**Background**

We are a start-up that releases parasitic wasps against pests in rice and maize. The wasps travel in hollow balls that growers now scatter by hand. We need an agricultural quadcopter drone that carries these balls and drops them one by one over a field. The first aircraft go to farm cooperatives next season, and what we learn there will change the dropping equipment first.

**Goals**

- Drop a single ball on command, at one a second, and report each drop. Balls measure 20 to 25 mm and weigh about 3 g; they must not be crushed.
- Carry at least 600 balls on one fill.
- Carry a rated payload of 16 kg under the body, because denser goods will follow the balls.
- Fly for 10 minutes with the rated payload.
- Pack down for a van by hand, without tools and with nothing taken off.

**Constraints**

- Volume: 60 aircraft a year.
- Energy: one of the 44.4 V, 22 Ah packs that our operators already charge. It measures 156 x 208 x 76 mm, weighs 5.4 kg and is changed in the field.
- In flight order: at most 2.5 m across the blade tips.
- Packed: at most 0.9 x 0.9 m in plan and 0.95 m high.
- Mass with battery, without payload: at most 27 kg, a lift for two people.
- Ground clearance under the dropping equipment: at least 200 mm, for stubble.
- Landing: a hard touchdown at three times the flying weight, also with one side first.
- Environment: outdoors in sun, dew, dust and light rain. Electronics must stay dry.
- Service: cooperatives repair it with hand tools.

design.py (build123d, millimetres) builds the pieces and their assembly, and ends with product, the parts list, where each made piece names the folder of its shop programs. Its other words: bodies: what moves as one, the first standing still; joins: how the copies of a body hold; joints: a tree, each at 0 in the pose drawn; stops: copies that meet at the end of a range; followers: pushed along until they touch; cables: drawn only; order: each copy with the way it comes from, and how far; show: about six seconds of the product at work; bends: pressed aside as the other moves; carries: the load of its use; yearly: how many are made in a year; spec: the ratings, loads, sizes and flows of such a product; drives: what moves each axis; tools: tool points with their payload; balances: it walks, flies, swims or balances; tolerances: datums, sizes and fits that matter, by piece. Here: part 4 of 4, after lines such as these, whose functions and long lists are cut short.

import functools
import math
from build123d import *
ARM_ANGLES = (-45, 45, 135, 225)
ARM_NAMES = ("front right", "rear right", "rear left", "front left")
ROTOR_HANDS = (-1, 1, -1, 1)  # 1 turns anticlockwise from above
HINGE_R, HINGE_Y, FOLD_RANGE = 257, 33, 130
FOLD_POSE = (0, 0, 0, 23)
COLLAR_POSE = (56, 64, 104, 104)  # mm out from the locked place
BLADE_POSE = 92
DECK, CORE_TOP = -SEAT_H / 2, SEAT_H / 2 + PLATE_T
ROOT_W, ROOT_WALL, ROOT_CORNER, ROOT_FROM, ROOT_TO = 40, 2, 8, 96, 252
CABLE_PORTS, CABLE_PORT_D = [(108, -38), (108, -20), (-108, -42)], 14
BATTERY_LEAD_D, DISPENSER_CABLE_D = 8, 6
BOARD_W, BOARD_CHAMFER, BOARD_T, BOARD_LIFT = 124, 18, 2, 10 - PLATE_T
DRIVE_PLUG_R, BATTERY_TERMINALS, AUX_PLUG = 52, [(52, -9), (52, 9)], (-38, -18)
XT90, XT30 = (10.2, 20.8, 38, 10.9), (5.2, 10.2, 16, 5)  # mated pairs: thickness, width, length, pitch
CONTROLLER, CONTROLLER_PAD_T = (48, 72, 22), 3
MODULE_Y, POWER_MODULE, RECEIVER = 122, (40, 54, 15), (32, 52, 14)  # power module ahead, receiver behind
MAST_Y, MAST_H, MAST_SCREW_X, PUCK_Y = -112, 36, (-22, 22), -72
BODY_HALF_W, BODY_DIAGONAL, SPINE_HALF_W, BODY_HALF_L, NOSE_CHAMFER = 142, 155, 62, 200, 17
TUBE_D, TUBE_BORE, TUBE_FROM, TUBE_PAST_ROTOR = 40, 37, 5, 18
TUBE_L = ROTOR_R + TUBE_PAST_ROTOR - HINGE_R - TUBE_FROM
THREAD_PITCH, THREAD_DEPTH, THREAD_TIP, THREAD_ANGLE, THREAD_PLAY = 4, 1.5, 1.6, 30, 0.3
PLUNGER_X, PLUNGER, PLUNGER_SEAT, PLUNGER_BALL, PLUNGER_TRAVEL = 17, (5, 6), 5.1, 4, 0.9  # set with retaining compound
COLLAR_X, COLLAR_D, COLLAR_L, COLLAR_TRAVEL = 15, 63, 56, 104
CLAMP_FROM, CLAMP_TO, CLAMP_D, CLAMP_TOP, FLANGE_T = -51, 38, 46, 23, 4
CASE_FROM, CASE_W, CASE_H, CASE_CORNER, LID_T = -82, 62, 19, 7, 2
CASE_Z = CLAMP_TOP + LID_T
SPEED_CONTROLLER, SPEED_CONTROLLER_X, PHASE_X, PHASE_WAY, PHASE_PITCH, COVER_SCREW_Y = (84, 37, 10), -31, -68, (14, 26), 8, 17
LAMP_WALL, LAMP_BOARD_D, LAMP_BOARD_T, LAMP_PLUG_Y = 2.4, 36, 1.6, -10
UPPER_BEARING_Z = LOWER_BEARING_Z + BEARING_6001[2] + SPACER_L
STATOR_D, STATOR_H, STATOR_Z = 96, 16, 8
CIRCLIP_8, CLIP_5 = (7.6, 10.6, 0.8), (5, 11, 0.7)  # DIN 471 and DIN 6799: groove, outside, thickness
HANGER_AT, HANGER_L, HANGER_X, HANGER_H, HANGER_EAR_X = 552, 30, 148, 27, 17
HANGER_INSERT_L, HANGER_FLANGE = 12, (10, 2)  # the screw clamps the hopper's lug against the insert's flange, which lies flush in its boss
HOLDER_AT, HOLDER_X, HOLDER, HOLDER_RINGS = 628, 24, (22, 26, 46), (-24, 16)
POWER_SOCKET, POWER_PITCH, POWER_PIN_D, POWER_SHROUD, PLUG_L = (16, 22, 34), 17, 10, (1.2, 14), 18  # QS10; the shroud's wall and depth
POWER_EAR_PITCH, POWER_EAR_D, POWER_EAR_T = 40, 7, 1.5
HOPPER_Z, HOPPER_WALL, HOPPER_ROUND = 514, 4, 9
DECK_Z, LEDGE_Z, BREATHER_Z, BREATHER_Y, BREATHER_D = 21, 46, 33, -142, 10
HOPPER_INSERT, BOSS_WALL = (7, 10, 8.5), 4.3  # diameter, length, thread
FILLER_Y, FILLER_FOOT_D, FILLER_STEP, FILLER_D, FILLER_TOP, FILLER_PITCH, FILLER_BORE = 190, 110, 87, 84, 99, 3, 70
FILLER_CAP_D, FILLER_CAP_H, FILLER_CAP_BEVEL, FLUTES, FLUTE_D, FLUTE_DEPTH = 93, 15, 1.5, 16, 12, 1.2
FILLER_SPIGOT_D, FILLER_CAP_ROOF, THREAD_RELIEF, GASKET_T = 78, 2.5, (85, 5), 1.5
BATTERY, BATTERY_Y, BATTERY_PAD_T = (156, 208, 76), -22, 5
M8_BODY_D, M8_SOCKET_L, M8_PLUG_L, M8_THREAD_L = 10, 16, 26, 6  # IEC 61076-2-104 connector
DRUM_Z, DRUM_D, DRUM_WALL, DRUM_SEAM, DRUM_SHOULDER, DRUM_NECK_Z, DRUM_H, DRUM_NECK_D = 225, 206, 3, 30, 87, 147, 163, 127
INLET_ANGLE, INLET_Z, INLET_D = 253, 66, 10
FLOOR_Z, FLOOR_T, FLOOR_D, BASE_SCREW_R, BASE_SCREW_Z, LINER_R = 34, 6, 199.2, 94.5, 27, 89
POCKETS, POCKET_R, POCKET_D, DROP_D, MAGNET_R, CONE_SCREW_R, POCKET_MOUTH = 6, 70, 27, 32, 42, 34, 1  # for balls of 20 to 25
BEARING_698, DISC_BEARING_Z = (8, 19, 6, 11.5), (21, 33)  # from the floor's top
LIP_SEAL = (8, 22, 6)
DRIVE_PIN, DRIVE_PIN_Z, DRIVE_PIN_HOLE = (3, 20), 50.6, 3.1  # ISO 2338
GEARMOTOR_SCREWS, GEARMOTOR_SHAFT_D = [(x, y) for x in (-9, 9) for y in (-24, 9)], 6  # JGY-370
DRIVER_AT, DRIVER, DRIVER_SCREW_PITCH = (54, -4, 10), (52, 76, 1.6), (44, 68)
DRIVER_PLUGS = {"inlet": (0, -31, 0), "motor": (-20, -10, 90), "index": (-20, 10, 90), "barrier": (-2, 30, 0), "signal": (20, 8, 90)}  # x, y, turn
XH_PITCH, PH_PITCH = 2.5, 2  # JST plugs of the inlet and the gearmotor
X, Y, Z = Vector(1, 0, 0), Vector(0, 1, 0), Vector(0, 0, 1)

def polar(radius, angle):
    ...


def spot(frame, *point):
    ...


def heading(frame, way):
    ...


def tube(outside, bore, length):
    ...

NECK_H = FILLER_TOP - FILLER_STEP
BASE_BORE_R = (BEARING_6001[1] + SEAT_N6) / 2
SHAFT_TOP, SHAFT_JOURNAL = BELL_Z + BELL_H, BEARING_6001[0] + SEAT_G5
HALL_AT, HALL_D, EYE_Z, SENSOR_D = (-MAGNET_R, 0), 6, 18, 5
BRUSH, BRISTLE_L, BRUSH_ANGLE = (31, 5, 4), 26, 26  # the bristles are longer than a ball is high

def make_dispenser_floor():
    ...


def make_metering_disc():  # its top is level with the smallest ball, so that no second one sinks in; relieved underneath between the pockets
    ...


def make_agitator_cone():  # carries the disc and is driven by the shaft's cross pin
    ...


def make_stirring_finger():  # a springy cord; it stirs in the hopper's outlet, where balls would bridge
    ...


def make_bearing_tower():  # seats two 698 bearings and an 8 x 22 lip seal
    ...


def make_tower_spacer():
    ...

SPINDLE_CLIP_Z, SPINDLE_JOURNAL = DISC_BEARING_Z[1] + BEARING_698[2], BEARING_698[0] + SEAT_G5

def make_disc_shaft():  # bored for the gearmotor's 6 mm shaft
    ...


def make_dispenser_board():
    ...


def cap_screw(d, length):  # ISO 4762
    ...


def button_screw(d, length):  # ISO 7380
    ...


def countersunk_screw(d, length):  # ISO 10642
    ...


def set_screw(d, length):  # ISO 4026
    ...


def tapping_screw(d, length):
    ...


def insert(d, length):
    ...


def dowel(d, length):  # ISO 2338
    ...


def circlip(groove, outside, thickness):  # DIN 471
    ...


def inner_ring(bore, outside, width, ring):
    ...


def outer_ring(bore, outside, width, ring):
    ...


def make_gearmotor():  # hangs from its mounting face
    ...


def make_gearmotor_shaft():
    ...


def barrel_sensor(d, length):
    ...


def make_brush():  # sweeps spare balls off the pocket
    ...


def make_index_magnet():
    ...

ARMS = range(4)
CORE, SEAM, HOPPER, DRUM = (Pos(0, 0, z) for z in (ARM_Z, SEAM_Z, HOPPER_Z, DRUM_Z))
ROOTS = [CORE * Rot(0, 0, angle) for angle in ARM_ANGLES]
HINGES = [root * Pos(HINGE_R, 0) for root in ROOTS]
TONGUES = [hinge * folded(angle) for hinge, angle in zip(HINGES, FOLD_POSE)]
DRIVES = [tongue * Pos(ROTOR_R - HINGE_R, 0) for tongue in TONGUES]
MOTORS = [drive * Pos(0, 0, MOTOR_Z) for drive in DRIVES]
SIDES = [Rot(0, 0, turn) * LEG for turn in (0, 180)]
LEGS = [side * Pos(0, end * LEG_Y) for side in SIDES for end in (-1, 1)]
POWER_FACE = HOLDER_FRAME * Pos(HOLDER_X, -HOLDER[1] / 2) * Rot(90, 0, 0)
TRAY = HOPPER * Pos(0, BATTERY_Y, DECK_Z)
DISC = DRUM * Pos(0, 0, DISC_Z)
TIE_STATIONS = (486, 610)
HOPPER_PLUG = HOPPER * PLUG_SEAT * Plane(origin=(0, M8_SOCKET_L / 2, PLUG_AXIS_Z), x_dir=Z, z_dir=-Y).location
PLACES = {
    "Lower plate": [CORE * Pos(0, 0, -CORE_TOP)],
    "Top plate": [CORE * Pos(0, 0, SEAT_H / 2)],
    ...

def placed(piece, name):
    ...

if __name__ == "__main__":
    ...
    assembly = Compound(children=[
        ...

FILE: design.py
        *placed(cap_screw(4, 20), "Drum screw, thread lock"),  # Drum screw, thread lock
        *placed(cap_screw(4, 16), "Disc screw, thread lock"),  # Disc screw, thread lock
        *placed(make_dispenser_floor(), "Dispenser floor"),  # Dispenser floor
        *placed(make_brush(), "Brush"),  # Brush
        *placed(make_gearmotor(), "Gearmotor"),  # Gearmotor
        *placed(make_gearmotor_shaft(), "Gearmotor shaft"),  # Gearmotor shaft
        *placed(countersunk_screw(3, 12), "Gearmotor screw, thread lock"),  # Gearmotor screw, thread lock
        *placed(make_disc_shaft(), "Disc shaft"),  # Disc shaft
        *placed(set_screw(4, 5), "Set screw, thread lock"),  # Set screw, thread lock
        *placed(dowel(*DRIVE_PIN), "Drive pin"),  # Drive pin
        *placed(insert(4, 6), "Floor insert"),  # Floor insert
        *placed(make_bearing_tower(), "Bearing tower"),  # Bearing tower
        *placed(cap_screw(4, 10), "Tower screw, thread lock"),  # Tower screw, thread lock
        *placed(outer_ring(*BEARING_698), "Disc bearing outer ring"),  # Disc bearing outer ring
        *placed(inner_ring(*BEARING_698), "Disc bearing inner ring"),  # Disc bearing inner ring
        *placed(make_tower_spacer(), "Tower spacer"),  # Tower spacer
        *placed(circlip(*CIRCLIP_8), "Disc shaft clip"),  # Disc shaft clip
        *placed(tube(LIP_SEAL[1], LIP_SEAL[0], LIP_SEAL[2]), "Lip seal"),  # Lip seal
        *placed(make_metering_disc(), "Metering disc"),  # Metering disc
        *placed(make_index_magnet(), "Index magnet"),  # Index magnet
        *placed(make_agitator_cone(), "Agitator cone"),  # Agitator cone
        *placed(make_stirring_finger(), "Stirring finger"),  # Stirring finger
        *placed(button_screw(4, 10), "Cone screw, thread lock"),  # Cone screw, thread lock
        *placed(barrel_sensor(HALL_D, FLOOR_T - 0.5), "Hall sensor"),  # Hall sensor
        *placed(barrel_sensor(SENSOR_D, 8), "Drop sensor"),  # Drop sensor
        *placed(make_dispenser_board(), "Dispenser board"),  # Dispenser board
        *placed(tapping_screw(2.9, 6.5), "Driver screw"),  # Driver screw
    ])


# ---------------------------------------------------------------- Product

ALU, ANODISED, BLACK = "aluminium 6061-T6", "black anodised", "black plastic"
MOTOR = "frameless brushless outrunner motor 96 x 16, 105 rpm/V, 44.4 V 1700 W, 3700 W peak"
GEARMOTOR = "JGY-370 worm gear motor 12 V 6 W, 200:1, 30 rpm, 0.7 N m, with suppression capacitors"
SPRING_PLUNGER = "smooth spring ball plunger 5 x 6, 0.9 travel, 8 to 14 N"
MOTOR_BEARING = "ball bearing 6001-2RZ C3, 12 x 28 x 8"


def made(name, material, finish, **more):
    return {name: {"folder": name.lower().replace(" ", "_"), "material": material, "finish": finish, **more}}


def standard(name, finish="black zinc"):
    return {"bought": name, "finish": finish}


def unit(name, material, finish, grams, **more):
    return {"bought": name, "material": material, "finish": finish, "grams": grams, **more}


def thread(d, pitch, start, end, male=False):
    return {"male": male, "d": d, "pitch": pitch, "from": list(start), "to": list(end)}


PIECES = {
    **made("Lower plate", ALU, ANODISED),
    **made("Top plate", ALU, ANODISED),
    **made("Arm seat", ALU, ANODISED),
    **made("Root tube", ALU, ANODISED),
    **made("Arm grommet", "rubber EPDM", "black rubber"),
    **made("Lower shell", "ASA", "#f0700e plastic"),
    **made("Canopy", "ASA", "#f0700e plastic"),
    **made("Canopy panel", "acrylic", "#1c2233 plastic"),
    **made("Floor seal", "rubber EPDM", "black rubber"),
    **made("Port bezel", "ASA", "#f0700e plastic"),
    **made("Canopy bracket", "aluminium 5052-H32", "aluminium"),
    **made("Compass bracket", "aluminium 5052-H32", "aluminium"),
    **made("Distribution board", "FR4", BLACK),
    **made("Controller pad", "foam", "dark grey foam"),
    **made("Fold root", ALU, ANODISED),
    **made("Arm claw", "PA12", BLACK),
    **made("Claw liner", "rubber EPDM", "black rubber"),
    **made("Fold tongue", ALU, ANODISED),
    **made("Tube ferrule", ALU, ANODISED),
    **made("Fold bush", "phosphor bronze", "bronze"),
    **made("Lock collar", ALU, ANODISED),
    **made("Stop ring", "PA12", BLACK),
    **made("Motor clamp", ALU, "aluminium"),
    **made("Controller lid", ALU, "aluminium"),
    **made("Controller housing", ALU, "aluminium"),
    **made("Wire cover", "PA12", "#b4b6b8 plastic"),
    **made("Wire bush", "PA12", BLACK),
    **made("Lamp cap", "PC", "clear"),
    **made("Lamp board", "FR4", "white plastic"),
    **made("Motor base", ALU, "aluminium"),
    **made("Motor spacer", ALU, "aluminium"),
    **made("Inner spacer", "stainless steel 303", "stainless steel"),
    **made("Motor shaft", "stainless steel 303", "stainless steel"),
    **made("Rotor bell", ALU, "aluminium"),
    **made("Propeller hub", "aluminium 7075-T6", "aluminium"),
    **made("Blade bush", "stainless steel 303", "stainless steel"),
    **made("Blade CW", "PA6-GF30", "#2b3440 plastic"),
    **made("Blade CCW", "PA6-GF30", "#2b3440 plastic"),
    **made("Hub cap", "aluminium 7075-T6", "aluminium"),
    **made("Leg socket", ALU, ANODISED),
    **made("Backing plate", "stainless steel 304", "stainless steel"),
    **made("Leg", "aluminium 7075-T6", ANODISED),
    **made("Skid tee", "PA12", BLACK),
    **made("Skid", "aluminium 7075-T6", ANODISED),
    **made("Skid sleeve", "foam", "black foam"),
    **made("Hopper clamp", "PA12", BLACK),
    **made("Socket holder", "PA12", BLACK),
    **made("Hopper", "HDPE", "white plastic"),
    **made("Hopper lug", ALU, "aluminium"),
    **made("Plug holder", "PA12", BLACK),
    **made("Filler neck", "HDPE", "white plastic", threads=[thread(FILLER_D, FILLER_PITCH, (0, 0, NECK_H), (0, 0, 0), True)]),
    **made("Cap gasket", "rubber EPDM", "black rubber"),
    **made("Neck gasket", "rubber EPDM", "black rubber"),
    **made("Filler cap", "acetal (POM)", BLACK, threads=[thread(FILLER_D, FILLER_PITCH, (0, 0, 0), (0, 0, FILLER_CAP_H - FILLER_CAP_ROOF))]),
    **made("Battery stop", "PA12", BLACK),
    **made("Battery tray", "aluminium 5052-H32", "aluminium"),
    **made("Battery pad", "foam", "light grey foam"),
    **made("Dispenser housing", "PA12", BLACK),
    **made("Drum jacket", "PA12", BLACK),
    **made("Dispenser base", "PA12", BLACK),
    **made("Dispenser floor", "acetal (POM)", "white plastic"),
    **made("Disc shaft", "stainless steel 303", "stainless steel"),
    **made("Bearing tower", ALU, "aluminium"),
    **made("Tower spacer", ALU, "aluminium"),
    **made("Metering disc", "acetal (POM)", "white plastic"),
    **made("Agitator cone", "PA12", "grey plastic"),
    **made("Stirring finger", "TPU", "green rubber"),
    **made("Dispenser board", "FR4", "green plastic"),
    "Clinch nut": {"bought": "CLINCH M4"},
    "Shell standoff": {"bought": "STANDOFF M4x12"},
    "Board standoff": {"bought": "STANDOFF M3x10"},
    "Cable grommet": unit("sealing cable grommet 6 x 14 for 3 mm sheet", "rubber EPDM", "black rubber", 1),
    "Lead grommet": unit("sealing cable grommet 8 x 14 for 3 mm sheet", "rubber EPDM", "black rubber", 1),
    **{f"{where} seal": unit(f"rubber T profile 9 x 2.5, cut to length for the {where.lower()}", "rubber EPDM", "black rubber", 4) for where in ("Side", "Nose", "Tail")},
    "Core bolt, thread lock": standard("ISO4762 M4x60"),
    "Leg bolt, thread lock": standard("ISO4762 M4x65"),
    "Shell screw": unit("flat knurled thumb screw M4 x 10 with nylon locking patch", "stainless steel 304", "black paint", 6, threads=[thread(4, 0.7, (0, 0, 0), (0, 0, -10), True)]),
    "Bracket nut": {"bought": "CLINCH M4"},
    "Canopy washer": unit("rubber sealing washer 4 x 9 x 1", "rubber EPDM", "black rubber", 0.1),
    "Canopy screw": standard("ISO7380 M4x8"),
    "Bracket screw, thread lock": standard("ISO7380 M4x8"),
    "Satellite receiver": unit("GNSS receiver module with compass, 5 V 0.5 W", "ABS", BLACK, 45),
    "Board screw, thread lock": standard("ISO7380 M3x8"),
    "Drive plug": unit("XT90 connector pair, right-angle, 90 A", "PA6", "yellow plastic", 16),
    "Supply plug": unit("XT30 connector pair, 15 A", "PA6", BLACK, 2),
    "Flight controller": unit("K++ flight controller with gyros, accelerometers and barometer, 5 V 2 W", ALU, ANODISED, 87),
    "Power module": unit("power module, step-down converter 60 V to 5 V 3 A and 12 V 3 A", ALU, ANODISED, 45),
    "Radio receiver": unit("2.4 GHz radio receiver, 10 channels, 5 V 0.5 W", "ABS", BLACK, 20),
    "Service port": unit("USB service port module with status LED, 5 V", "ABS", BLACK, 14),
    "Antenna washer": unit("rubber sealing washer 6 x 12 x 1", "rubber EPDM", "black rubber", 0.1),
    "Antenna": unit("2.4 GHz whip antenna with bulkhead stud", "ABS", BLACK, 12, threads=[thread(6, 1, (0, 0, 0), (0, 0, -8), True)]),
    "Antenna nut": {"bought": "ISO4035 M6"},
    "Fold rivet": unit("blind rivet ISO 15983 4 x 10, grip 4.5 to 6.5", "stainless steel 304", "blackened steel", 1.3, set=True),
    "Claw bolt": standard("ISO4762 M4x55", "stainless steel"),
    "Claw nut": standard("ISO10511 M4"),
    "Fold pin": unit("clevis pin 6 h11 x 54 with groove", "stainless steel 303", "stainless steel", 12),
    "Fold pin clip": standard("DIN6799 5"),
    "Arm tube": unit(f"carbon fibre tube {TUBE_D} x {TUBE_BORE} x {TUBE_L}, cut and drilled", "carbon fibre", "#1d1d20 plastic", 123),
    "Tube rivet": unit("blind rivet ISO 15983 3.2 x 10, grip 5 to 6.5", "stainless steel 304", "blackened steel", 0.8, set=True),
    "Clamp rivet": unit("blind rivet ISO 15983 3.2 x 8, grip 3 to 5", "stainless steel 304", "stainless steel", 0.7, set=True),
    "Plunger": unit(SPRING_PLUNGER, "stainless steel 303", "stainless steel", 0.5),
    "Plunger ball": unit(SPRING_PLUNGER, "stainless steel 420", "stainless steel", 0.3),
    "Band screw": standard("ISO4762 M3x16"),
    "Band nut": standard("ISO10511 M3"),
    "Clamp screw, thread lock": standard("ISO4762 M4x16"),
    "Speed controller": unit("potted FOC speed controller (ESC), 12S to 14S, 80 A, 150 A peak, with M3 phase terminals", ALU, "dark grey paint", 90),
    "Housing screw, thread lock": standard("ISO4762 M4x12"),
    "Lid screw, thread lock": standard("ISO7380 M4x8"),
    "Cover screw, thread lock": standard("ISO7380 M3x8"),
    "Lamp screw, nylon patch": standard("ISO7380 M3x8", "stainless steel"),
    "Motor screw, thread lock": standard("ISO4762 M4x12"),
    "Motor stator": unit(MOTOR, "copper", "copper", 500),
    "Motor bearing outer ring": unit(MOTOR_BEARING, "bearing steel 100Cr6", "steel", 15),
    "Motor bearing inner ring": unit(MOTOR_BEARING, "bearing steel 100Cr6", "steel", 7),
    "Shaft washer": unit("wide washer ISO 7093 5.3 x 15 x 1.2, 300 HV", "steel C45", "black zinc", 1.5),
    "Shaft screw, thread lock": standard("ISO7380 M5x12"),
    "Motor rotor": unit(MOTOR, "steel C45", "black paint", 155),
    "Hub screw, thread lock": standard("ISO4762 M4x16"),
    "Blade washer": unit("acetal friction washer 10.2 x 28 x 0.5", "acetal (POM)", BLACK, 0.4),
    "Wave washer": unit("wave spring washer 10.5 x 26 x 0.3, 1.2 free, 300 N/mm", "stainless spring steel 301", "stainless steel", 1),
    "Pivot screw, thread lock": standard("ISO7380 M5x25", "stainless steel"),
    "Socket screw, thread lock": standard("ISO7380 M4x14"),
    "Socket bolt": standard("ISO7380 M4x30"),
    "Gear bolt": standard("ISO7380 M4x35"),
    "Gear nut": standard("ISO10511 M4"),
    "Hanger pin": unit("slotted spring pin ISO 8752 4 x 26", "stainless spring steel 301", "blackened steel", 1.5),
    "Hanger insert": unit("flanged knurled heat-set insert M5, 7.4 x 12, flange 10 x 2, for a 7 mm hole", "brass C360", "brass", 2.8, threads=[thread(5, 0.8, (0, 0, 0), (0, 0, -HANGER_INSERT_L))]),
    "Hanger washer": unit("heavy washer DIN 7349 5.3 x 15 x 2, 200 HV", "steel C45", "black zinc", 2.4),
    "Hanger screw, thread lock": standard("ISO7380 M5x25"),
    "Battery socket": unit("QS10 anti-spark panel socket with shrouded pins, 180 A, 400 A peak", "PA6", "#d99a1c plastic", 32),
    "Ear screw": standard("TAPPING 2.9x9.5"),
    "Battery plug": unit("QS10 anti-spark plug with sunk sleeves, 180 A, 400 A peak", "PA6", "#d99a1c plastic", 28),
    "Cable tie": unit("cable tie 4 x 150", "PA6", BLACK, 0.5, flexible=True),
    "Hopper insert": unit("closed-end knurled heat-set insert M4, 7.4 x 10, for a 7 mm hole", "brass C360", "brass", 2.3, threads=[thread(4, 0.7, (0, 0, 0), (0, 0, -HOPPER_INSERT[2]))]),
    "Hopper clip": unit("screw-on cable tie mount 13 x 13 for M4", "PA6", BLACK, 0.6),
    "Clip screw, thread lock": standard("ISO7380 M4x8"),
    "Dispenser socket": unit("M8 connector, 4 pins, male, 4 A, IP67", "PA6", BLACK, 4, threads=[thread(8, 1, (0, 0, 0), (0, 0, -M8_THREAD_L), True)]),
    "Dispenser plug": unit("M8 cable connector, 4 pins, female, 4 A, IP67", "PA6", BLACK, 5, threads=[thread(8, 1, (0, 0, 0), (0, 0, -M8_THREAD_L - 1))]),
    "Lug screw, thread lock": standard("ISO7380 M4x10"),
    "Holder screw, thread lock": standard("ISO7380 M4x10"),
    "Breather": unit("tank breather M10 x 1 with sealing washer", "PP", BLACK, 4, threads=[thread(BREATHER_D, 1, (0, 0, 0), (0, 0, -HOPPER_WALL - 1), True)]),
    "Deck screw, thread lock": standard("ISO7380 M4x8"),
    "Battery": unit("lithium polymer battery 12S 44.4 V 22 Ah 25C with protection and thermistor", "ABS", "#e4e6e8 plastic", 5400),
    "Battery strap": unit("hook-and-loop battery strap 20 x 700", "fabric", "#d0d2d4 fabric", 15, flexible=True),
    "Neck screw, thread lock": standard("ISO7380 M4x12", "stainless steel"),
    "Jacket screw": standard("TAPPING 2.9x9.5", "stainless steel"),
    "Inlet grommet": unit("strain relief grommet 5 x 10 for 3 mm wall", "rubber EPDM", "black rubber", 0.3),
    "Dispenser insert": {"bought": "INSERT M4x8"},
    "Drum screw, thread lock": standard("ISO4762 M4x20"),
    "Disc screw, thread lock": standard("ISO4762 M4x16"),
    "Brush": unit(f"nylon strip brush 5 x 30 x {BRUSH[0]}, 0.4 mm bristles", "PA6", BLACK, 2),
    "Gearmotor": unit(GEARMOTOR, "zinc", "zinc", 155, threads=[thread(3, 0.5, (x, y, 0), (x, y, -7)) for x, y in GEARMOTOR_SCREWS]),
    "Gearmotor shaft": unit(GEARMOTOR, "stainless steel 304", "stainless steel", 8),
    "Gearmotor screw, thread lock": standard("ISO10642 M3x12"),
    "Set screw, thread lock": standard("ISO4026 M4x5"),
    "Drive pin": standard("ISO2338 3x20", "stainless steel"),
    "Floor insert": {"bought": "INSERT M4x6"},
    "Tower screw, thread lock": standard("ISO4762 M4x10"),
    "Disc bearing outer ring": {"bought": "BEARING 698"},
    "Disc bearing inner ring": {"bought": "BEARING 698"},
    "Disc shaft clip": unit("circlip DIN 471 8 x 0.8", "stainless spring steel 301", "stainless steel", 0.2, flexible=True),
    "Lip seal": unit("radial shaft lip seal 8 x 22 x 6", "rubber NBR", "black rubber", 3),
    "Index magnet": {"bought": "MAGNET 6x3"},
    "Cone screw, thread lock": standard("ISO7380 M4x10"),
    "Hall sensor": unit("Hall switch sensor, M6 barrel, 5 V", "ABS", BLACK, 3, threads=[thread(HALL_D, 1, (0, 0, 0), (0, 0, FLOOR_T - 0.5), True)]),
    "Drop sensor": unit("infrared light barrier head, 5 mm, 5 V", "ABS", BLACK, 2),
    "Driver screw": {"bought": "TAPPING 2.9x6.5"},
}


def every(*names):
    return [f"{name}-{i + 1}" for name in names for i in range(len(PLACES[name]))]


def share(k, *names):
    """The copies that belong to arm or leg k."""
    return [copy for name in names for count in [len(PLACES[name]) // 4] for copy in every(name)[k * count:(k + 1) * count]]


def one(k, name):
    return share(k, name)[0]


def blades(k):
    return every("Blade CCW" if ROTOR_HANDS[k] > 0 else "Blade CW")[k // 2 * 2:k // 2 * 2 + 2]


def place_of(copy):
    name, _, number = copy.rpartition("-")
    return PLACES[name][int(number) - 1]


def put(copies, way, travel=40):
    return [{"put": [copies] if isinstance(copies, str) else copies, "from": way, "travel": travel}]


def along_axis(copies, travel=30, way=Z):
    """Steps that bring each copy in along its own axis; those that come the same way share a step."""
    steps = {}
    for copy in copies:
        steps.setdefault(tuple(round(v, 6) + 0 for v in heading(place_of(copy), way)), []).append(copy)
    return [{"put": group, "from": list(axis), "travel": travel} for axis, group in steps.items()]


def group(name, steps, way, travel=60):
    return [{"group": name, "steps": steps}, {"put": ["@" + name], "from": way, "travel": travel}]


def first(*copies):
    return [{"put": list(copies)}]


BODIES, JOINTS, STOPS, JOINS, DRIVE_LIST, FOLLOWERS = {"frame": ["Lower plate-1"]}, [], [], [], [], []
BLADE_STOP = 93
for k, name in enumerate(ARM_NAMES):
    arm, rotor, collar, fold, detent = (f"{name} {what}" for what in ("arm", "rotor", "collar", "fold", "detent"))
    following = (k + 1) % 4
    BODIES[arm] = [f"Band screw-{k + 1}", f"Band nut-{k + 1}"] + share(k, "Fold bush")[:2] + share(
        k, "Fold tongue", "Arm tube", "Tube ferrule", "Tube rivet", "Clamp rivet", "Plunger", "Stop ring", "Motor clamp", "Clamp screw, thread lock", "Controller lid", "Speed controller", "Controller housing", "Housing screw, thread lock", "Lid screw, thread lock",
        "Wire cover", "Cover screw, thread lock", "Wire bush", "Lamp cap", "Lamp screw, nylon patch", "Lamp board", "Motor base", "Motor screw, thread lock", "Motor stator", "Motor spacer", "Motor bearing outer ring")
    BODIES[collar], BODIES[detent] = share(k, "Lock collar"), share(k, "Plunger ball")
    BODIES[rotor] = share(k, "Rotor bell", "Motor rotor", "Motor shaft", "Inner spacer", "Shaft washer", "Shaft screw, thread lock", "Motor bearing inner ring", "Propeller hub", "Hub screw, thread lock", "Blade bush", "Blade washer", "Wave washer", "Hub cap", "Pivot screw, thread lock")
    JOINTS += [
        # Swung by hand; the collar holds it open and the next arm's claw holds it folded
        {"name": fold, "type": "hinge", "on": "frame", "moves": arm, "at": spot(HINGES[k], 0, HINGE_Y, 0), "axis": Z, "range": [-FOLD_POSE[k], FOLD_RANGE - FOLD_POSE[k]],
         "after": {f"{ARM_NAMES[following]} fold": 100 - FOLD_POSE[following]}, "holds_by": "hand"},
        {"name": f"{name} lock", "type": "screw", "on": arm, "moves": collar, "at": TONGUES[k].position, "axis": heading(TONGUES[k], X), "pitch": THREAD_PITCH,
         "range": [360 * (out - COLLAR_POSE[k]) / THREAD_PITCH for out in (0, COLLAR_TRAVEL)], "after": {fold: -FOLD_POSE[k]}, "comes_out": True},
        {"name": detent, "type": "slide", "on": arm, "moves": detent, "at": place_of(one(k, "Plunger ball")).position, "axis": heading(TONGUES[k], -Y), "range": [0, PLUNGER_TRAVEL]},
        {"name": rotor, "type": "hinge", "on": arm, "moves": rotor, "at": MOTORS[k].position, "axis": Z * ROTOR_HANDS[k]}]
    FOLLOWERS.append({"joint": detent, "between": share(k, "Plunger ball", "Lock collar"), "toward": -1})
    STOPS += [{"joint": fold, "at": -FOLD_POSE[k], "between": share(k, "Arm tube", "Fold root")},
              {"joint": fold, "at": FOLD_RANGE - FOLD_POSE[k], "between": [one(k, "Arm tube"), one(following, "Claw liner")]}]
    for number, (copy, way) in enumerate(zip(blades(k), (1, -1)), 1):
        BODIES[f"{name} blade {number}"] = [copy]
        JOINTS.append({"name": f"{name} blade {number}", "type": "hinge", "on": rotor, "moves": f"{name} blade {number}", "at": place_of(copy).position, "axis": Z * -way,
                       "range": [BLADE_POSE - BLADE_STOP, BLADE_POSE + BLADE_STOP], "holds_by": [share(k, "Blade washer")[number + 1], copy]})
    # Inserts are knurled and heat-set, here and below
    JOINS += [[*share(k, a, b), how] for a, b, how in (
        ("Arm tube", "Fold tongue", "glue"), ("Tube ferrule", "Arm tube", "glue"), ("Plunger", "Fold tongue", "glue"), ("Claw liner", "Arm claw", "glue"), ("Stop ring", "Arm tube", "clamp"), ("Motor clamp", "Arm tube", "clamp"), ("Arm grommet", "Root tube", "press"),
        ("Speed controller", "Controller lid", "glue"), ("Wire bush", "Controller lid", "glue"), ("Lamp board", "Lamp cap", "glue"), ("Motor stator", "Motor base", "glue"),
        ("Motor rotor", "Rotor bell", "press"), ("Motor shaft", "Rotor bell", "press"), ("Hopper clamp", "Leg", "clamp"), ("Hanger insert", "Hopper clamp", "press"),
        ("Hanger pin", "Leg", "press"), ("Fold root", "Root tube", "glue"))]
    JOINS += [[copy, one(k, "Root tube"), "glue"] for copy in share(k, "Arm seat")]
    JOINS += [[copy, one(k, "Motor base"), "press"] for copy in share(k, "Motor bearing outer ring")]
    JOINS += [[copy, one(k, seat), "press"] for copy, seat in zip(share(k, "Fold bush"), ["Fold tongue"] * 2 + ["Fold root"] * 2)]
    JOINS += [[one(k, "Skid sleeve"), f"Skid-{k // 2 + 1}", "press"]]
    DRIVE_LIST.append({"joint": rotor, "by": share(k, "Motor stator", "Motor rotor"), "rated": 4.5, "peak": 8, "speed": 4400 * 6})

BODIES["metering disc"] = every("Metering disc", "Agitator cone", "Stirring finger", "Cone screw, thread lock", "Index magnet", "Disc shaft", "Drive pin", "Set screw, thread lock", "Disc shaft clip", "Disc bearing inner ring", "Gearmotor shaft") + every("Dispenser insert")[4:] + every("Disc screw, thread lock")
BODIES["filler cap"] = ["Filler cap-1", "Cap gasket-1"]
JOINTS += [{"name": "metering disc", "type": "hinge", "on": "frame", "moves": "metering disc", "at": DISC.position, "axis": Z},
           {"name": "filler cap", "type": "screw", "on": "frame", "moves": "filler cap", "at": place_of("Filler cap-1").position, "axis": Z, "pitch": FILLER_PITCH, "range": [0, 1440], "comes_out": True}]
DRIVE_LIST.append({"joint": "metering disc", "by": ["Gearmotor-1", "Gearmotor shaft-1"], "rated": 0.7, "peak": 1.5, "speed": 180})
JOINS += [[copy, seat + "-1", how] for copies, seat, how in (
    (every("Clinch nut", "Shell standoff", "Board standoff", "Cable grommet", "Lead grommet"), "Lower plate", "press"), (every("Power module", "Radio receiver", "Service port"), "Lower plate", "glue"),
    (every("Drive plug") + ["Supply plug-1"], "Distribution board", "solder"), (every("Dispenser socket"), "Plug holder", "glue"),
    (every("Distribution board", "Flight controller"), "Controller pad", "glue"), (every("Satellite receiver"), "Compass bracket", "glue"),
    (every("Floor seal"), "Lower plate", "glue"), (every("Side seal", "Nose seal", "Tail seal", "Port bezel"), "Lower shell", "glue"), (every("Canopy panel"), "Canopy", "glue"), (every("Socket holder"), "Leg", "clamp"),
    (every("Hopper insert"), "Hopper", "press"), (every("Neck gasket"), "Hopper", "press"), (["Filler neck-1"], "Hopper", "weld"),
    (every("Battery pad"), "Battery tray", "glue"), (every("Battery strap"), "Battery", "tie"), (every("Battery strap"), "Battery tray", "tie"),
    (every("Dispenser insert")[:4], "Dispenser housing", "press"), (every("Dispenser insert")[4:], "Agitator cone", "press"), (every("Brush"), "Dispenser housing", "glue"),
    (every("Disc bearing outer ring"), "Bearing tower", "glue"), (["Lip seal-1"], "Bearing tower", "press"), (every("Disc bearing inner ring"), "Disc shaft", "glue"), (every("Floor insert"), "Dispenser floor", "press"),
    (every("Inlet grommet"), "Drum jacket", "press"), (every("Stirring finger"), "Agitator cone", "glue"),
    (every("Drop sensor"), "Dispenser base", "glue"), (every("Battery plug"), "Battery socket", "press")) for copy in copies]
BRACKET_NUTS = {seat: every("Bracket nut")[4 * k:4 * k + 4] for k, seat in enumerate(every("Canopy bracket", "Top plate"))}
JOINS += [[copy, seat, "press"] for seat, copies in BRACKET_NUTS.items() for copy in copies]
JOINS += [[copy, "Leg-4", "tie"] for copy in every("Cable tie")]


def root_steps(k):
    out = heading(ROOTS[k], X)
    inner, outer = share(k, "Arm seat")
    return (first(one(k, "Root tube")) + put(share(k, "Fold root"), out, 70) + along_axis(share(k, "Fold bush")[2:]) + along_axis(share(k, "Fold rivet"), 15) + put(share(k, "Arm claw"), heading(ROOTS[k], -Y))
            + along_axis(share(k, "Claw bolt", "Claw nut", "Claw liner"), 55) + put(share(k, "Arm grommet"), -out, 80) + put(outer, -out, 60) + put(inner, -out))


def motor_steps(k):
    rings, spacers = list(zip(share(k, "Motor bearing outer ring"), share(k, "Motor bearing inner ring"))), share(k, "Motor spacer")
    bell = first(one(k, "Rotor bell")) + put(share(k, "Motor shaft"), Z, 45) + put(share(k, "Motor rotor"), -Z)
    return (first(one(k, "Motor base")) + put(list(rings[0]), -Z) + put([spacers[0], one(k, "Inner spacer")], -Z) + put(list(rings[1]), -Z) + put(share(k, "Motor stator"), Z)
            + group(f"{ARM_NAMES[k]} bell", bell, Z) + put(share(k, "Shaft washer"), -Z) + put(share(k, "Shaft screw, thread lock"), -Z) + put(spacers[1], -Z))


def arm_steps(k):
    out = heading(TONGUES[k], X)
    lid = first(one(k, "Controller lid")) + put(share(k, "Speed controller", "Wire bush"), Z)
    lamp = first(one(k, "Lamp cap")) + put(share(k, "Lamp board"), -out)
    drive = (motor_steps(k) + put(share(k, "Controller housing"), -Z) + along_axis(share(k, "Motor screw, thread lock"))
             + group(f"{ARM_NAMES[k]} lid", lid, -Z) + along_axis(share(k, "Lid screw, thread lock")) + put(share(k, "Motor clamp"), -Z) + along_axis(share(k, "Housing screw, thread lock"))
             + group(f"{ARM_NAMES[k]} lamp", lamp, out) + along_axis(share(k, "Lamp screw, nylon patch")) + put(share(k, "Wire cover"), Z) + along_axis(share(k, "Cover screw, thread lock")))
    return (first(one(k, "Fold tongue")) + along_axis(share(k, "Fold bush")[:2] + share(k, "Plunger", "Plunger ball")) + put(share(k, "Arm tube"), out, 80) + put(share(k, "Tube ferrule"), -out, 80) + along_axis(share(k, "Tube rivet"), 15)
            + put(share(k, "Lock collar"), out, 400) + put(share(k, "Stop ring"), out, 300)
            + along_axis([f"Band screw-{k + 1}", f"Band nut-{k + 1}"]) + group(f"{ARM_NAMES[k]} drive", drive, out, 120) + along_axis(share(k, "Clamp screw, thread lock")) + along_axis(share(k, "Clamp rivet"), 15))


def propeller_steps(k):
    washers = share(k, "Blade washer")
    return [step for copies in (share(k, "Propeller hub"), share(k, "Hub screw, thread lock"), share(k, "Blade bush"), washers[:2], *blades(k)[::-ROTOR_HANDS[k]], washers[2:], share(k, "Wave washer"), share(k, "Hub cap"), share(k, "Pivot screw, thread lock")) for step in put(copies, Z)]


def leg_steps(k):
    down = heading(LEGS[k], -Z)
    hanger = first(one(k, "Hopper clamp")) + along_axis(share(k, "Hanger insert"), 14)
    bands = [5 + 2 * k, 6 + 2 * k] + [13, 14] * (k == 0)
    steps = first(one(k, "Leg")) + group(f"{ARM_NAMES[k]} hanger", hanger, -down, 200) + along_axis(share(k, "Hanger pin"))
    if k == 0:
        steps += put("Socket holder-1", -down, 130) + along_axis(["Battery socket-1"]) + along_axis(every("Ear screw"))
    steps += along_axis([f"Band {part}-{n}" for part in ("screw", "nut") for n in bands])
    return group(f"{ARM_NAMES[k]} leg", steps, down) + along_axis([f"Socket bolt-{k + 1}", f"Gear nut-{k + 1}"], 40)


def skid_steps(side):
    legs = (2 * side, 2 * side + 1)
    steps = first(f"Skid-{side + 1}")
    for k in legs:
        end = heading(PLACES["Skid sleeve"][k], Z)
        steps += put(share(k, "Skid tee"), end, 230) + along_axis([f"Gear bolt-{k + 5}", f"Gear nut-{k + 9}"], 40) + put(share(k, "Skid sleeve"), end, 200)
    return group(f"skid {side + 1}", steps, heading(SIDES[side], -Z)) + [step for k in legs for step in along_axis([f"Gear bolt-{k + 1}", f"Gear nut-{k + 5}"], 40)]


def dispenser_steps():
    rings = list(zip(every("Disc bearing outer ring"), every("Disc bearing inner ring")))
    cone = first("Agitator cone-1") + along_axis(every("Dispenser insert")[4:])
    disc = first("Metering disc-1") + put(every("Index magnet"), Z) + group("cone", cone, Z) + along_axis(every("Disc screw, thread lock"))
    spindle = (first("Bearing tower-1") + put("Disc shaft-1", -Z, 70) + put(list(rings[0]), Z, 50) + put("Tower spacer-1", Z) + put(list(rings[1]), Z)
               + put("Disc shaft clip-1", Z) + put("Lip seal-1", Z) + along_axis(["Drive pin-1"]))
    # The spindle centres itself on the gearmotor's shaft before its screws are tightened, and lifts off whole
    works = (first("Dispenser floor-1") + along_axis(every("Floor insert")) + put(["Gearmotor-1", "Gearmotor shaft-1"], -Z) + along_axis(every("Gearmotor screw, thread lock")) + put("Hall sensor-1", -Z)
             + group("spindle", spindle, Z) + along_axis(["Set screw, thread lock-1"]) + along_axis(every("Tower screw, thread lock"))
             + group("disc", disc, Z, 70) + along_axis(["Cone screw, thread lock-1"]) + put("Stirring finger-1", Z))
    jacket = first("Drum jacket-1") + along_axis(["Inlet grommet-1"])
    base = first("Dispenser base-1") + along_axis(every("Drop sensor"), 12, -Z) + put("Dispenser board-1", Z) + along_axis(every("Driver screw"))
    return (first("Dispenser housing-1") + along_axis(every("Dispenser insert")[:4]) + put(every("Brush"), -Z, 70) + group("jacket", jacket, -Z) + along_axis(every("Jacket screw"))
            + group("metering works", works, -Z, 140) + group("drum base", base, -Z) + along_axis(every("Drum screw, thread lock"), 55))


def hopper_steps():
    return (first("Hopper-1") + along_axis(every("Hopper insert", "Breather"), 14) + along_axis(every("Hopper lug"), way=X) + along_axis(every("Lug screw, thread lock", "Plug holder", "Hopper clip"))
            + along_axis(every("Holder screw, thread lock", "Clip screw, thread lock", "Dispenser socket"), 25) + put("Neck gasket-1", -Z)
            + put(["Battery tray-1", "Battery stop-1", "Filler neck-1"], Z, 60) + put("Cap gasket-1", Z) + along_axis(every("Deck screw, thread lock")) + put(["Battery pad-1", "Filler cap-1"], Z, 60)
            + group("dispenser", dispenser_steps(), -Z) + along_axis(every("Neck screw, thread lock")))


ORDER = (first("Lower plate-1") + put(every("Clinch nut", "Board standoff"), -Z) + put(every("Shell standoff", "Cable grommet", "Lead grommet"), Z) + put("Floor seal-1", -Z) + put("Lower shell-1", -Z, 60)
         + along_axis(every("Antenna washer")) + along_axis(every("Shell screw", "Antenna")) + along_axis(every("Antenna nut"), 10) + along_axis(every("Leg socket"), way=-Z)
         + put(every("Backing plate"), Z) + along_axis(every("Socket screw, thread lock"))
         + group("power board", first("Distribution board-1") + put(every("Drive plug", "Controller pad") + ["Supply plug-1"], Z) + put("Flight controller-1", Z), Z)
         + put(every("Board screw, thread lock", "Power module", "Radio receiver", "Service port"), Z, 50) + put(every("Side seal", "Nose seal", "Tail seal"), Z) + along_axis(["Port bezel-1"]))
for k in ARMS:
    ORDER += group(f"{ARM_NAMES[k]} root", root_steps(k), Z)
WITH_NUTS = {seat: first(seat) + along_axis(nuts, 6) for seat, nuts in BRACKET_NUTS.items()}
ORDER += group("top plate", WITH_NUTS["Top plate-1"] + [step for seat in every("Canopy bracket") for step in group(seat.lower(), WITH_NUTS[seat], -Z)]
               + put("Compass bracket-1", Z) + along_axis(every("Bracket screw, thread lock")) + put("Satellite receiver-1", Z), Z)
ORDER += along_axis(every("Core bolt, thread lock", "Leg bolt, thread lock"), 70)
ORDER += [step for k in ARMS for step in leg_steps(k)] + skid_steps(0) + skid_steps(1)
for k in ARMS:
    ORDER += group(f"{ARM_NAMES[k]} arm", arm_steps(k), heading(TONGUES[k], X), 90) + put(share(k, "Fold pin"), Z, 60) + along_axis(share(k, "Fold pin clip"), 15, -X)
ORDER += group("hopper", hopper_steps(), -Z, 130) + along_axis(every("Hanger washer")) + along_axis(every("Hanger screw, thread lock")) + along_axis(["Dispenser plug-1"], 15, -Z)
ORDER += [{"put": ["Battery-1"], "path": [[0, 0, 40], [0, -300, 0]]}, {"put": every("Battery strap"), "in_place": "threaded"}, {"put": every("Cable tie"), "in_place": "tied"}]
ORDER += group("canopy", first("Canopy-1") + along_axis(["Canopy panel-1"]), Z, 100) + along_axis(every("Canopy washer")) + along_axis(every("Canopy screw"))
ORDER += [step for k in ARMS for step in propeller_steps(k)] + along_axis(["Battery plug-1"])


def via(frame, *stops, body="frame"):
    """Points of a cable's way, each with its direction, as that frame has them."""
    return [[body, spot(frame, *point), heading(frame, way).normalized()] for point, way in stops]


def cable(d, colour, *runs):
    return {"d": d, "finish": colour + " plastic", "through": [stop for run in runs for stop in run]}


def controller_port(x, end):
    return (x, end * (CONTROLLER[1] / 2 - 1), PORT_Z), Y * end


def module_port(x, end):
    """A socket in the inner end of the power module (-1) or the receiver (1), looking into it."""
    _, length, height = RECEIVER if end > 0 else POWER_MODULE
    return (x, end * (MODULE_Y - length / 2 + 1), DECK + height / 2), Y * end


def driver_plug(name, dx=0, dy=0):
    x, y, _ = DRIVER_PLUGS[name]
    return [((DRIVER_AT[0] + x + dx, DRIVER_AT[1] + y + dy, DRIVER_AT[2] + DRIVER[2] + z), Z) for z in (0, 8)]


def back(*stops):
    return [(point, -Vector(way)) for point, way in stops[::-1]]


# Rails
#   44.4 V, 116 A hovering at 40 kg, 180 A steady at most, 360 A for 5 s of full thrust: 25C battery (550 A), QS10 plug (the main switch), two 6 AWG leads with ring lugs, M6 terminals of the distribution board
#   44.4 V, 29 A hovering: an XT90 and two 12 AWG leads to each speed controller, which allows 90 A for 5 s and then folds back to 45 A; the lift circuit has no fuse
#   44.4 V, 3 A: fuse on the distribution board, XT30, two leads to the power module
#   5 V, 3 A: power module to the flight controller, and from there to radio receiver, satellite receiver and service port, each by one multi-core cable
#   12 V, 3 A: power module's outlet, four-core cable down the front left leg, M8 connector, two leads to the dispenser board
#   5 V, 0.1 A: each speed controller's lamp output, two leads to its lamp board
# Drivers and inputs
#   Rotor motors: a speed controller under each, three phase leads with ring lugs; its throttle cable comes from the flight controller, which stops the motors when the radio link is lost
#   Gearmotor: DRV8871 bridge on the dispenser board, limited to 1.5 A, two leads; if no index comes within 0.6 s, the disc backs off half a pocket and tries again
#   Hall sensor and light barrier: inputs of the dispenser board's controller, a cable each
#   Drop command and status (dropped, empty, blocked): the other two cores of the dispenser's cable, looped through the power module to the flight controller
PORT_Z, PAD_Z = DECK + BOARD_LIFT + BOARD_T + CONTROLLER_PAD_T + CONTROLLER[2] / 2, DECK + BOARD_LIFT + BOARD_T
POLES, LANE = ((1, "red"), (-1, "black")), 5.7
CABLES = []
for k, name in enumerate(ARM_NAMES):
    arm = f"{name} arm"
    sx, sy = (round(v) for v in polar(1, ARM_ANGLES[k]))
    inlet_x, inlet_z = SPEED_CONTROLLER_X + SPEED_CONTROLLER[0] / 2, CASE_Z + SPEED_CONTROLLER[2] / 2

    def along_arm(lane):
        """Across the fold on the hinge's side, in a slack wave along the tube, and up into the speed controller."""
        wave = [((x, 13.5 * way, lane), X) for x, way in zip(range(100, 400, 46), (-1, 1) * 4)]
        return (via(HINGES[k], ((-12, 10, lane), X)) + via(TONGUES[k], ((14, 10, lane), X), *wave, body=arm)
                + via(DRIVES[k], ((17.5, lane, inlet_z - 25), X), ((30, lane, inlet_z - 12.5), Z), ((17.5, lane, inlet_z), -X), ((inlet_x, lane, inlet_z), -X), body=arm))

    for pole, colour in POLES:
        CABLES += [
            cable(4, colour, via(PLACES["Drive plug"][k], ((0, pole * XT90[3] / 2, XT90[2] - 1), Z)), via(ROOTS[k], ((150, -pole * 9, -6 - pole * 3), X)), along_arm(-LANE * (pole > 0))),
            cable(1.2, colour, via(DRIVES[k], ((inlet_x, pole * 8.5, inlet_z), X), ((22, pole * 8.5, 20), -Z), ((21, pole * 8, 0), -Z), ((29, pole, LAMP_PLUG_Y), X),
                                   ((CLAMP_TO - LAMP_BOARD_T, pole, LAMP_PLUG_Y), X), body=arm))]
    CABLES.append(cable(3, "white", via(CORE, controller_port(sx * 15, sy)), via(ROOTS[k], ((60, sx * sy * 21, -2), X), ((ROOT_FROM, sx * sy * 10, -2), X), ((160, sx * sy * 8, 6), X)), along_arm(LANE)))
    CABLES += [cable(4, colour, via(MOTORS[k], ((PHASE_X - 2, lane * PHASE_PITCH, SPEED_CONTROLLER[2] + 2 - CASE_H), (0.7, -lane * 0.5, 1)), ((PHASE_X + 11, lane * 4.1, 0), X), ((-49, lane * 4.1, 0), X),
                                    ((-38, lane * 4.1, STATOR_Z - 2.5), (1, 0, 1.3)), body=arm)) for lane, colour in ((-1, "blue"), (0, "yellow"), (1, "orange"))]

def into_drum(lane, lift=0):
    """From the dispenser's socket down the drum, through its grommet and its floor."""
    inlet = DRUM * Rot(0, 0, INLET_ANGLE) * Pos(-lift, lane * 1.1, lift)
    return (via(HOPPER_PLUG, ((0, lane * 2.5, M8_SOCKET_L), Z)) + via(DRUM, ((lane * 1.5 - 84, -66 - lane * 1.5, 166), (0.4, -0.25, -1)), ((-70, -86 - lane * 2.2, 92), (0.3, -0.4, -1)))
            + via(inlet, ((DRUM_D / 2 + 14 + lane * 1.2, -14, INLET_Z + 1), Y), ((BASE_SCREW_R + 6.5, 0, INLET_Z), -X), ((BASE_SCREW_R, 0, INLET_Z - 6.5), -Z), ((BASE_SCREW_R, 0, FLOOR_Z - 2), -Z)))


for (pole, colour), (pad_x, pad_y), (port_x, port_y) in zip(POLES, BATTERY_TERMINALS, CABLE_PORTS):
    pin = pole * POWER_PITCH / 2
    CABLES += [
        cable(BATTERY_LEAD_D, colour, via(TRAY, ((56 - pole * 6, -BATTERY[1] / 2, 58 + pole * 5), -Y)), via(POWER_FACE, ((-54, pin + 4, 78), X), ((0, pin, POWER_EAR_T + PLUG_L), -Z))),
        cable(BATTERY_LEAD_D, colour, via(POWER_FACE, ((0, pin, POWER_EAR_T - POWER_SOCKET[1]), -Z), ((0, pin, -HOLDER[1] - 2), -Z), ((-10, 42, pole * 8 - 66), (-0.3, 1, 0))),
              via(CORE, *(((port_x, port_y, z), Z) for z in (-42, -20)), (((port_x + pad_x) / 2, (port_y + pad_y) / 2, 15), (pad_x - port_x, pad_y - port_y, 0)), ((pad_x, pad_y, PAD_Z), -Z))),
        cable(2, colour, via(place_of("Supply plug-1"), ((0, pole * XT30[3] / 2, XT30[2] - 1), Z)),
              via(CORE, ((pole * 1.5 - 30, -34, 12), (0.6, -1, 0)), ((pole * 1.5 - 4, -70, -2), (0.3, -1, -0.8)), module_port(pole * 1.5, -1))),
        cable(2, colour, into_drum(pole, -0.6), via(DRUM, ((10, pole * 1.2 - 86, 14), X), ((46 - pole * 1.2, -48, 29), (0.5, 1, 0)), *back(*driver_plug("inlet", dx=-pole * XH_PITCH / 2)))),
        cable(1.5, colour, via(DRUM, *driver_plug("motor", dy=-pole * PH_PITCH / 2), ((32 - pole, -28, 29), -Y), ((26 - pole, -62, 24), -Y), ((14 + pole * 2, pole * 3 - 76, 22), -X), ((pole * 6, -62, 21), Y)))]
port_x, port_y = CABLE_PORTS[2]
CABLES += [
    cable(3, "black", via(CORE, controller_port(-5, -1), module_port(10, -1))),
    cable(3, "black", via(CORE, controller_port(5, -1), ((12, -90, 4), -Y), ((0, 26 - BODY_HALF_L, 0), -Y))),
    cable(3, "black", via(CORE, controller_port(-5, 1), module_port(0, 1))),
    cable(3, "black", via(CORE, controller_port(5, 1), ((5, 62, 26), Z), ((0, PUCK_Y + 31, CORE_TOP + MAST_H + 5), -Y))),
    *(cable(1.5, "grey", via(CORE, *back(module_port(side * 10, 1)), ((side * 30, 82, -20), (side, -0.3, 0)), ((side * 60, 60, -20), (side, -1, 0)), ((side * 100, 12, -10), (side, -1, 0.2))),
            via(place, ((0, 0, -8), Z))) for side, place in zip((1, -1), PLACES["Antenna"])),
    cable(DISPENSER_CABLE_D, "black", via(CORE, *back(module_port(-10, -1)), ((-26, -73, -3), (-1, 0.4, 0.9)), ((-56, -59, 9), (-1, 0.6, 0)), ((port_x + 22, port_y - 2, 3), (-1, 0.2, -0.35)), ((port_x, port_y, -22), -Z), ((port_x, port_y, -42), -Z)),
          via(LEGS[3], ((3.5, -13.3, TIE_STATIONS[1] + 4), -Z), ((3.5, -17.5, HANGER_AT), -Z), ((3.5, -13.3, TIE_STATIONS[0] + 2), -Z), ((17, -17, 418), -Z), ((-4, -18, 394), -X), ((-25, -17, 420), Z),
              ((-3.5, -13.3, TIE_STATIONS[0] + 2), Z), ((-24, -26, 518), (-1, -0.3, 0.2))), via(HOPPER_PLUG, ((0, 0, -M8_PLUG_L), Z))),
    cable(2, "black", into_drum(0, 1.2), via(DRUM, ((10, -82, 10), X), ((66, -50, 22), (0.6, 1, 0.2)), ((80, -10, 29), Y), *back(*driver_plug("signal")))),
    cable(2, "grey", via(DRUM, *driver_plug("index"), ((16, 22, 28), -X), ((-32, 12, 17), (-1, -1, 0)), ((*HALL_AT, FLOOR_Z - 4), Z))),
    cable(2, "grey", via(DRUM, *driver_plug("barrier", dx=2.5), ((52, 44, 29), Y), ((DROP_D / 2 + 13, POCKET_R, EYE_Z), -X))),
    cable(2, "grey", via(DRUM, *driver_plug("barrier", dx=-2.5), ((34, 34, 29), (-1, 0.3, 0)), ((-24, 42, 22), -X), ((-41, 58, 19), Y), ((-DROP_D / 2 - 13, POCKET_R, EYE_Z), X)))]

FOLDED, OPEN = ({f"{name} fold": angle - posed for name, posed in zip(ARM_NAMES, FOLD_POSE)} for angle in (80, 0))
LOCKED = {f"{name} lock": -360 * out / THREAD_PITCH for name, out in zip(ARM_NAMES, COLLAR_POSE)}
SPREAD = {f"{name} blade {number}": BLADE_POSE for name in ARM_NAMES for number in (1, 2)}

product = {
    "name": "T16 agricultural quadcopter drone with wasp-ball dispenser",
    "yearly": 60,
    "pieces": PIECES,
    "bodies": BODIES,
    "joins": JOINS,
    "joints": JOINTS,
    "stops": STOPS,
    "followers": FOLLOWERS,
    "bends": [[one((k + 1) % 4, "Claw liner"), one(k, "Arm tube")] for k in ARMS],
    "drives": DRIVE_LIST,
    "tools": [{"on": "Hopper-1", "at": [0, 0, HOPPER_Z - 30], "payload_kg": 16}],  # the airframe's rating; a hopper full of balls weighs about 3 kg
    "balances": True,
    "cables": CABLES,
    "order": ORDER,
    "tolerances": {  # bearing seats, about their sizes as drawn
        "Motor shaft": {"features": [{"at": [SHAFT_JOURNAL / 2, 0, UPPER_BEARING_Z], "size": "js5", "ra": 0.4}]},
        "Motor base": {"features": [{"at": [BASE_BORE_R, 0, UPPER_BEARING_Z], "size": "JS6"}]},
        "Disc shaft": {"features": [{"at": [SPINDLE_JOURNAL / 2, 0, DISC_BEARING_Z[1]], "size": "js5", "ra": 0.4}]}},
    "carries": [{"on": ["Hopper-1"], "newtons": 160}],
    "show": [{"move": FOLDED, "seconds": 0.9}, {"move": OPEN, "seconds": 0.9}, {"move": LOCKED, "seconds": 0.8}, {"move": SPREAD, "seconds": 0.9},
             {"move": {**{f"{name} rotor": 2160 for name in ARM_NAMES}, "metering disc": 360}, "seconds": 3, "steady": True}],
    "spec": {"grams": 24000, "volts": 44.4, "watts": 5100, "run_hours": 0.15, "use": "aircraft, outdoor", "rpm": 2900},
}
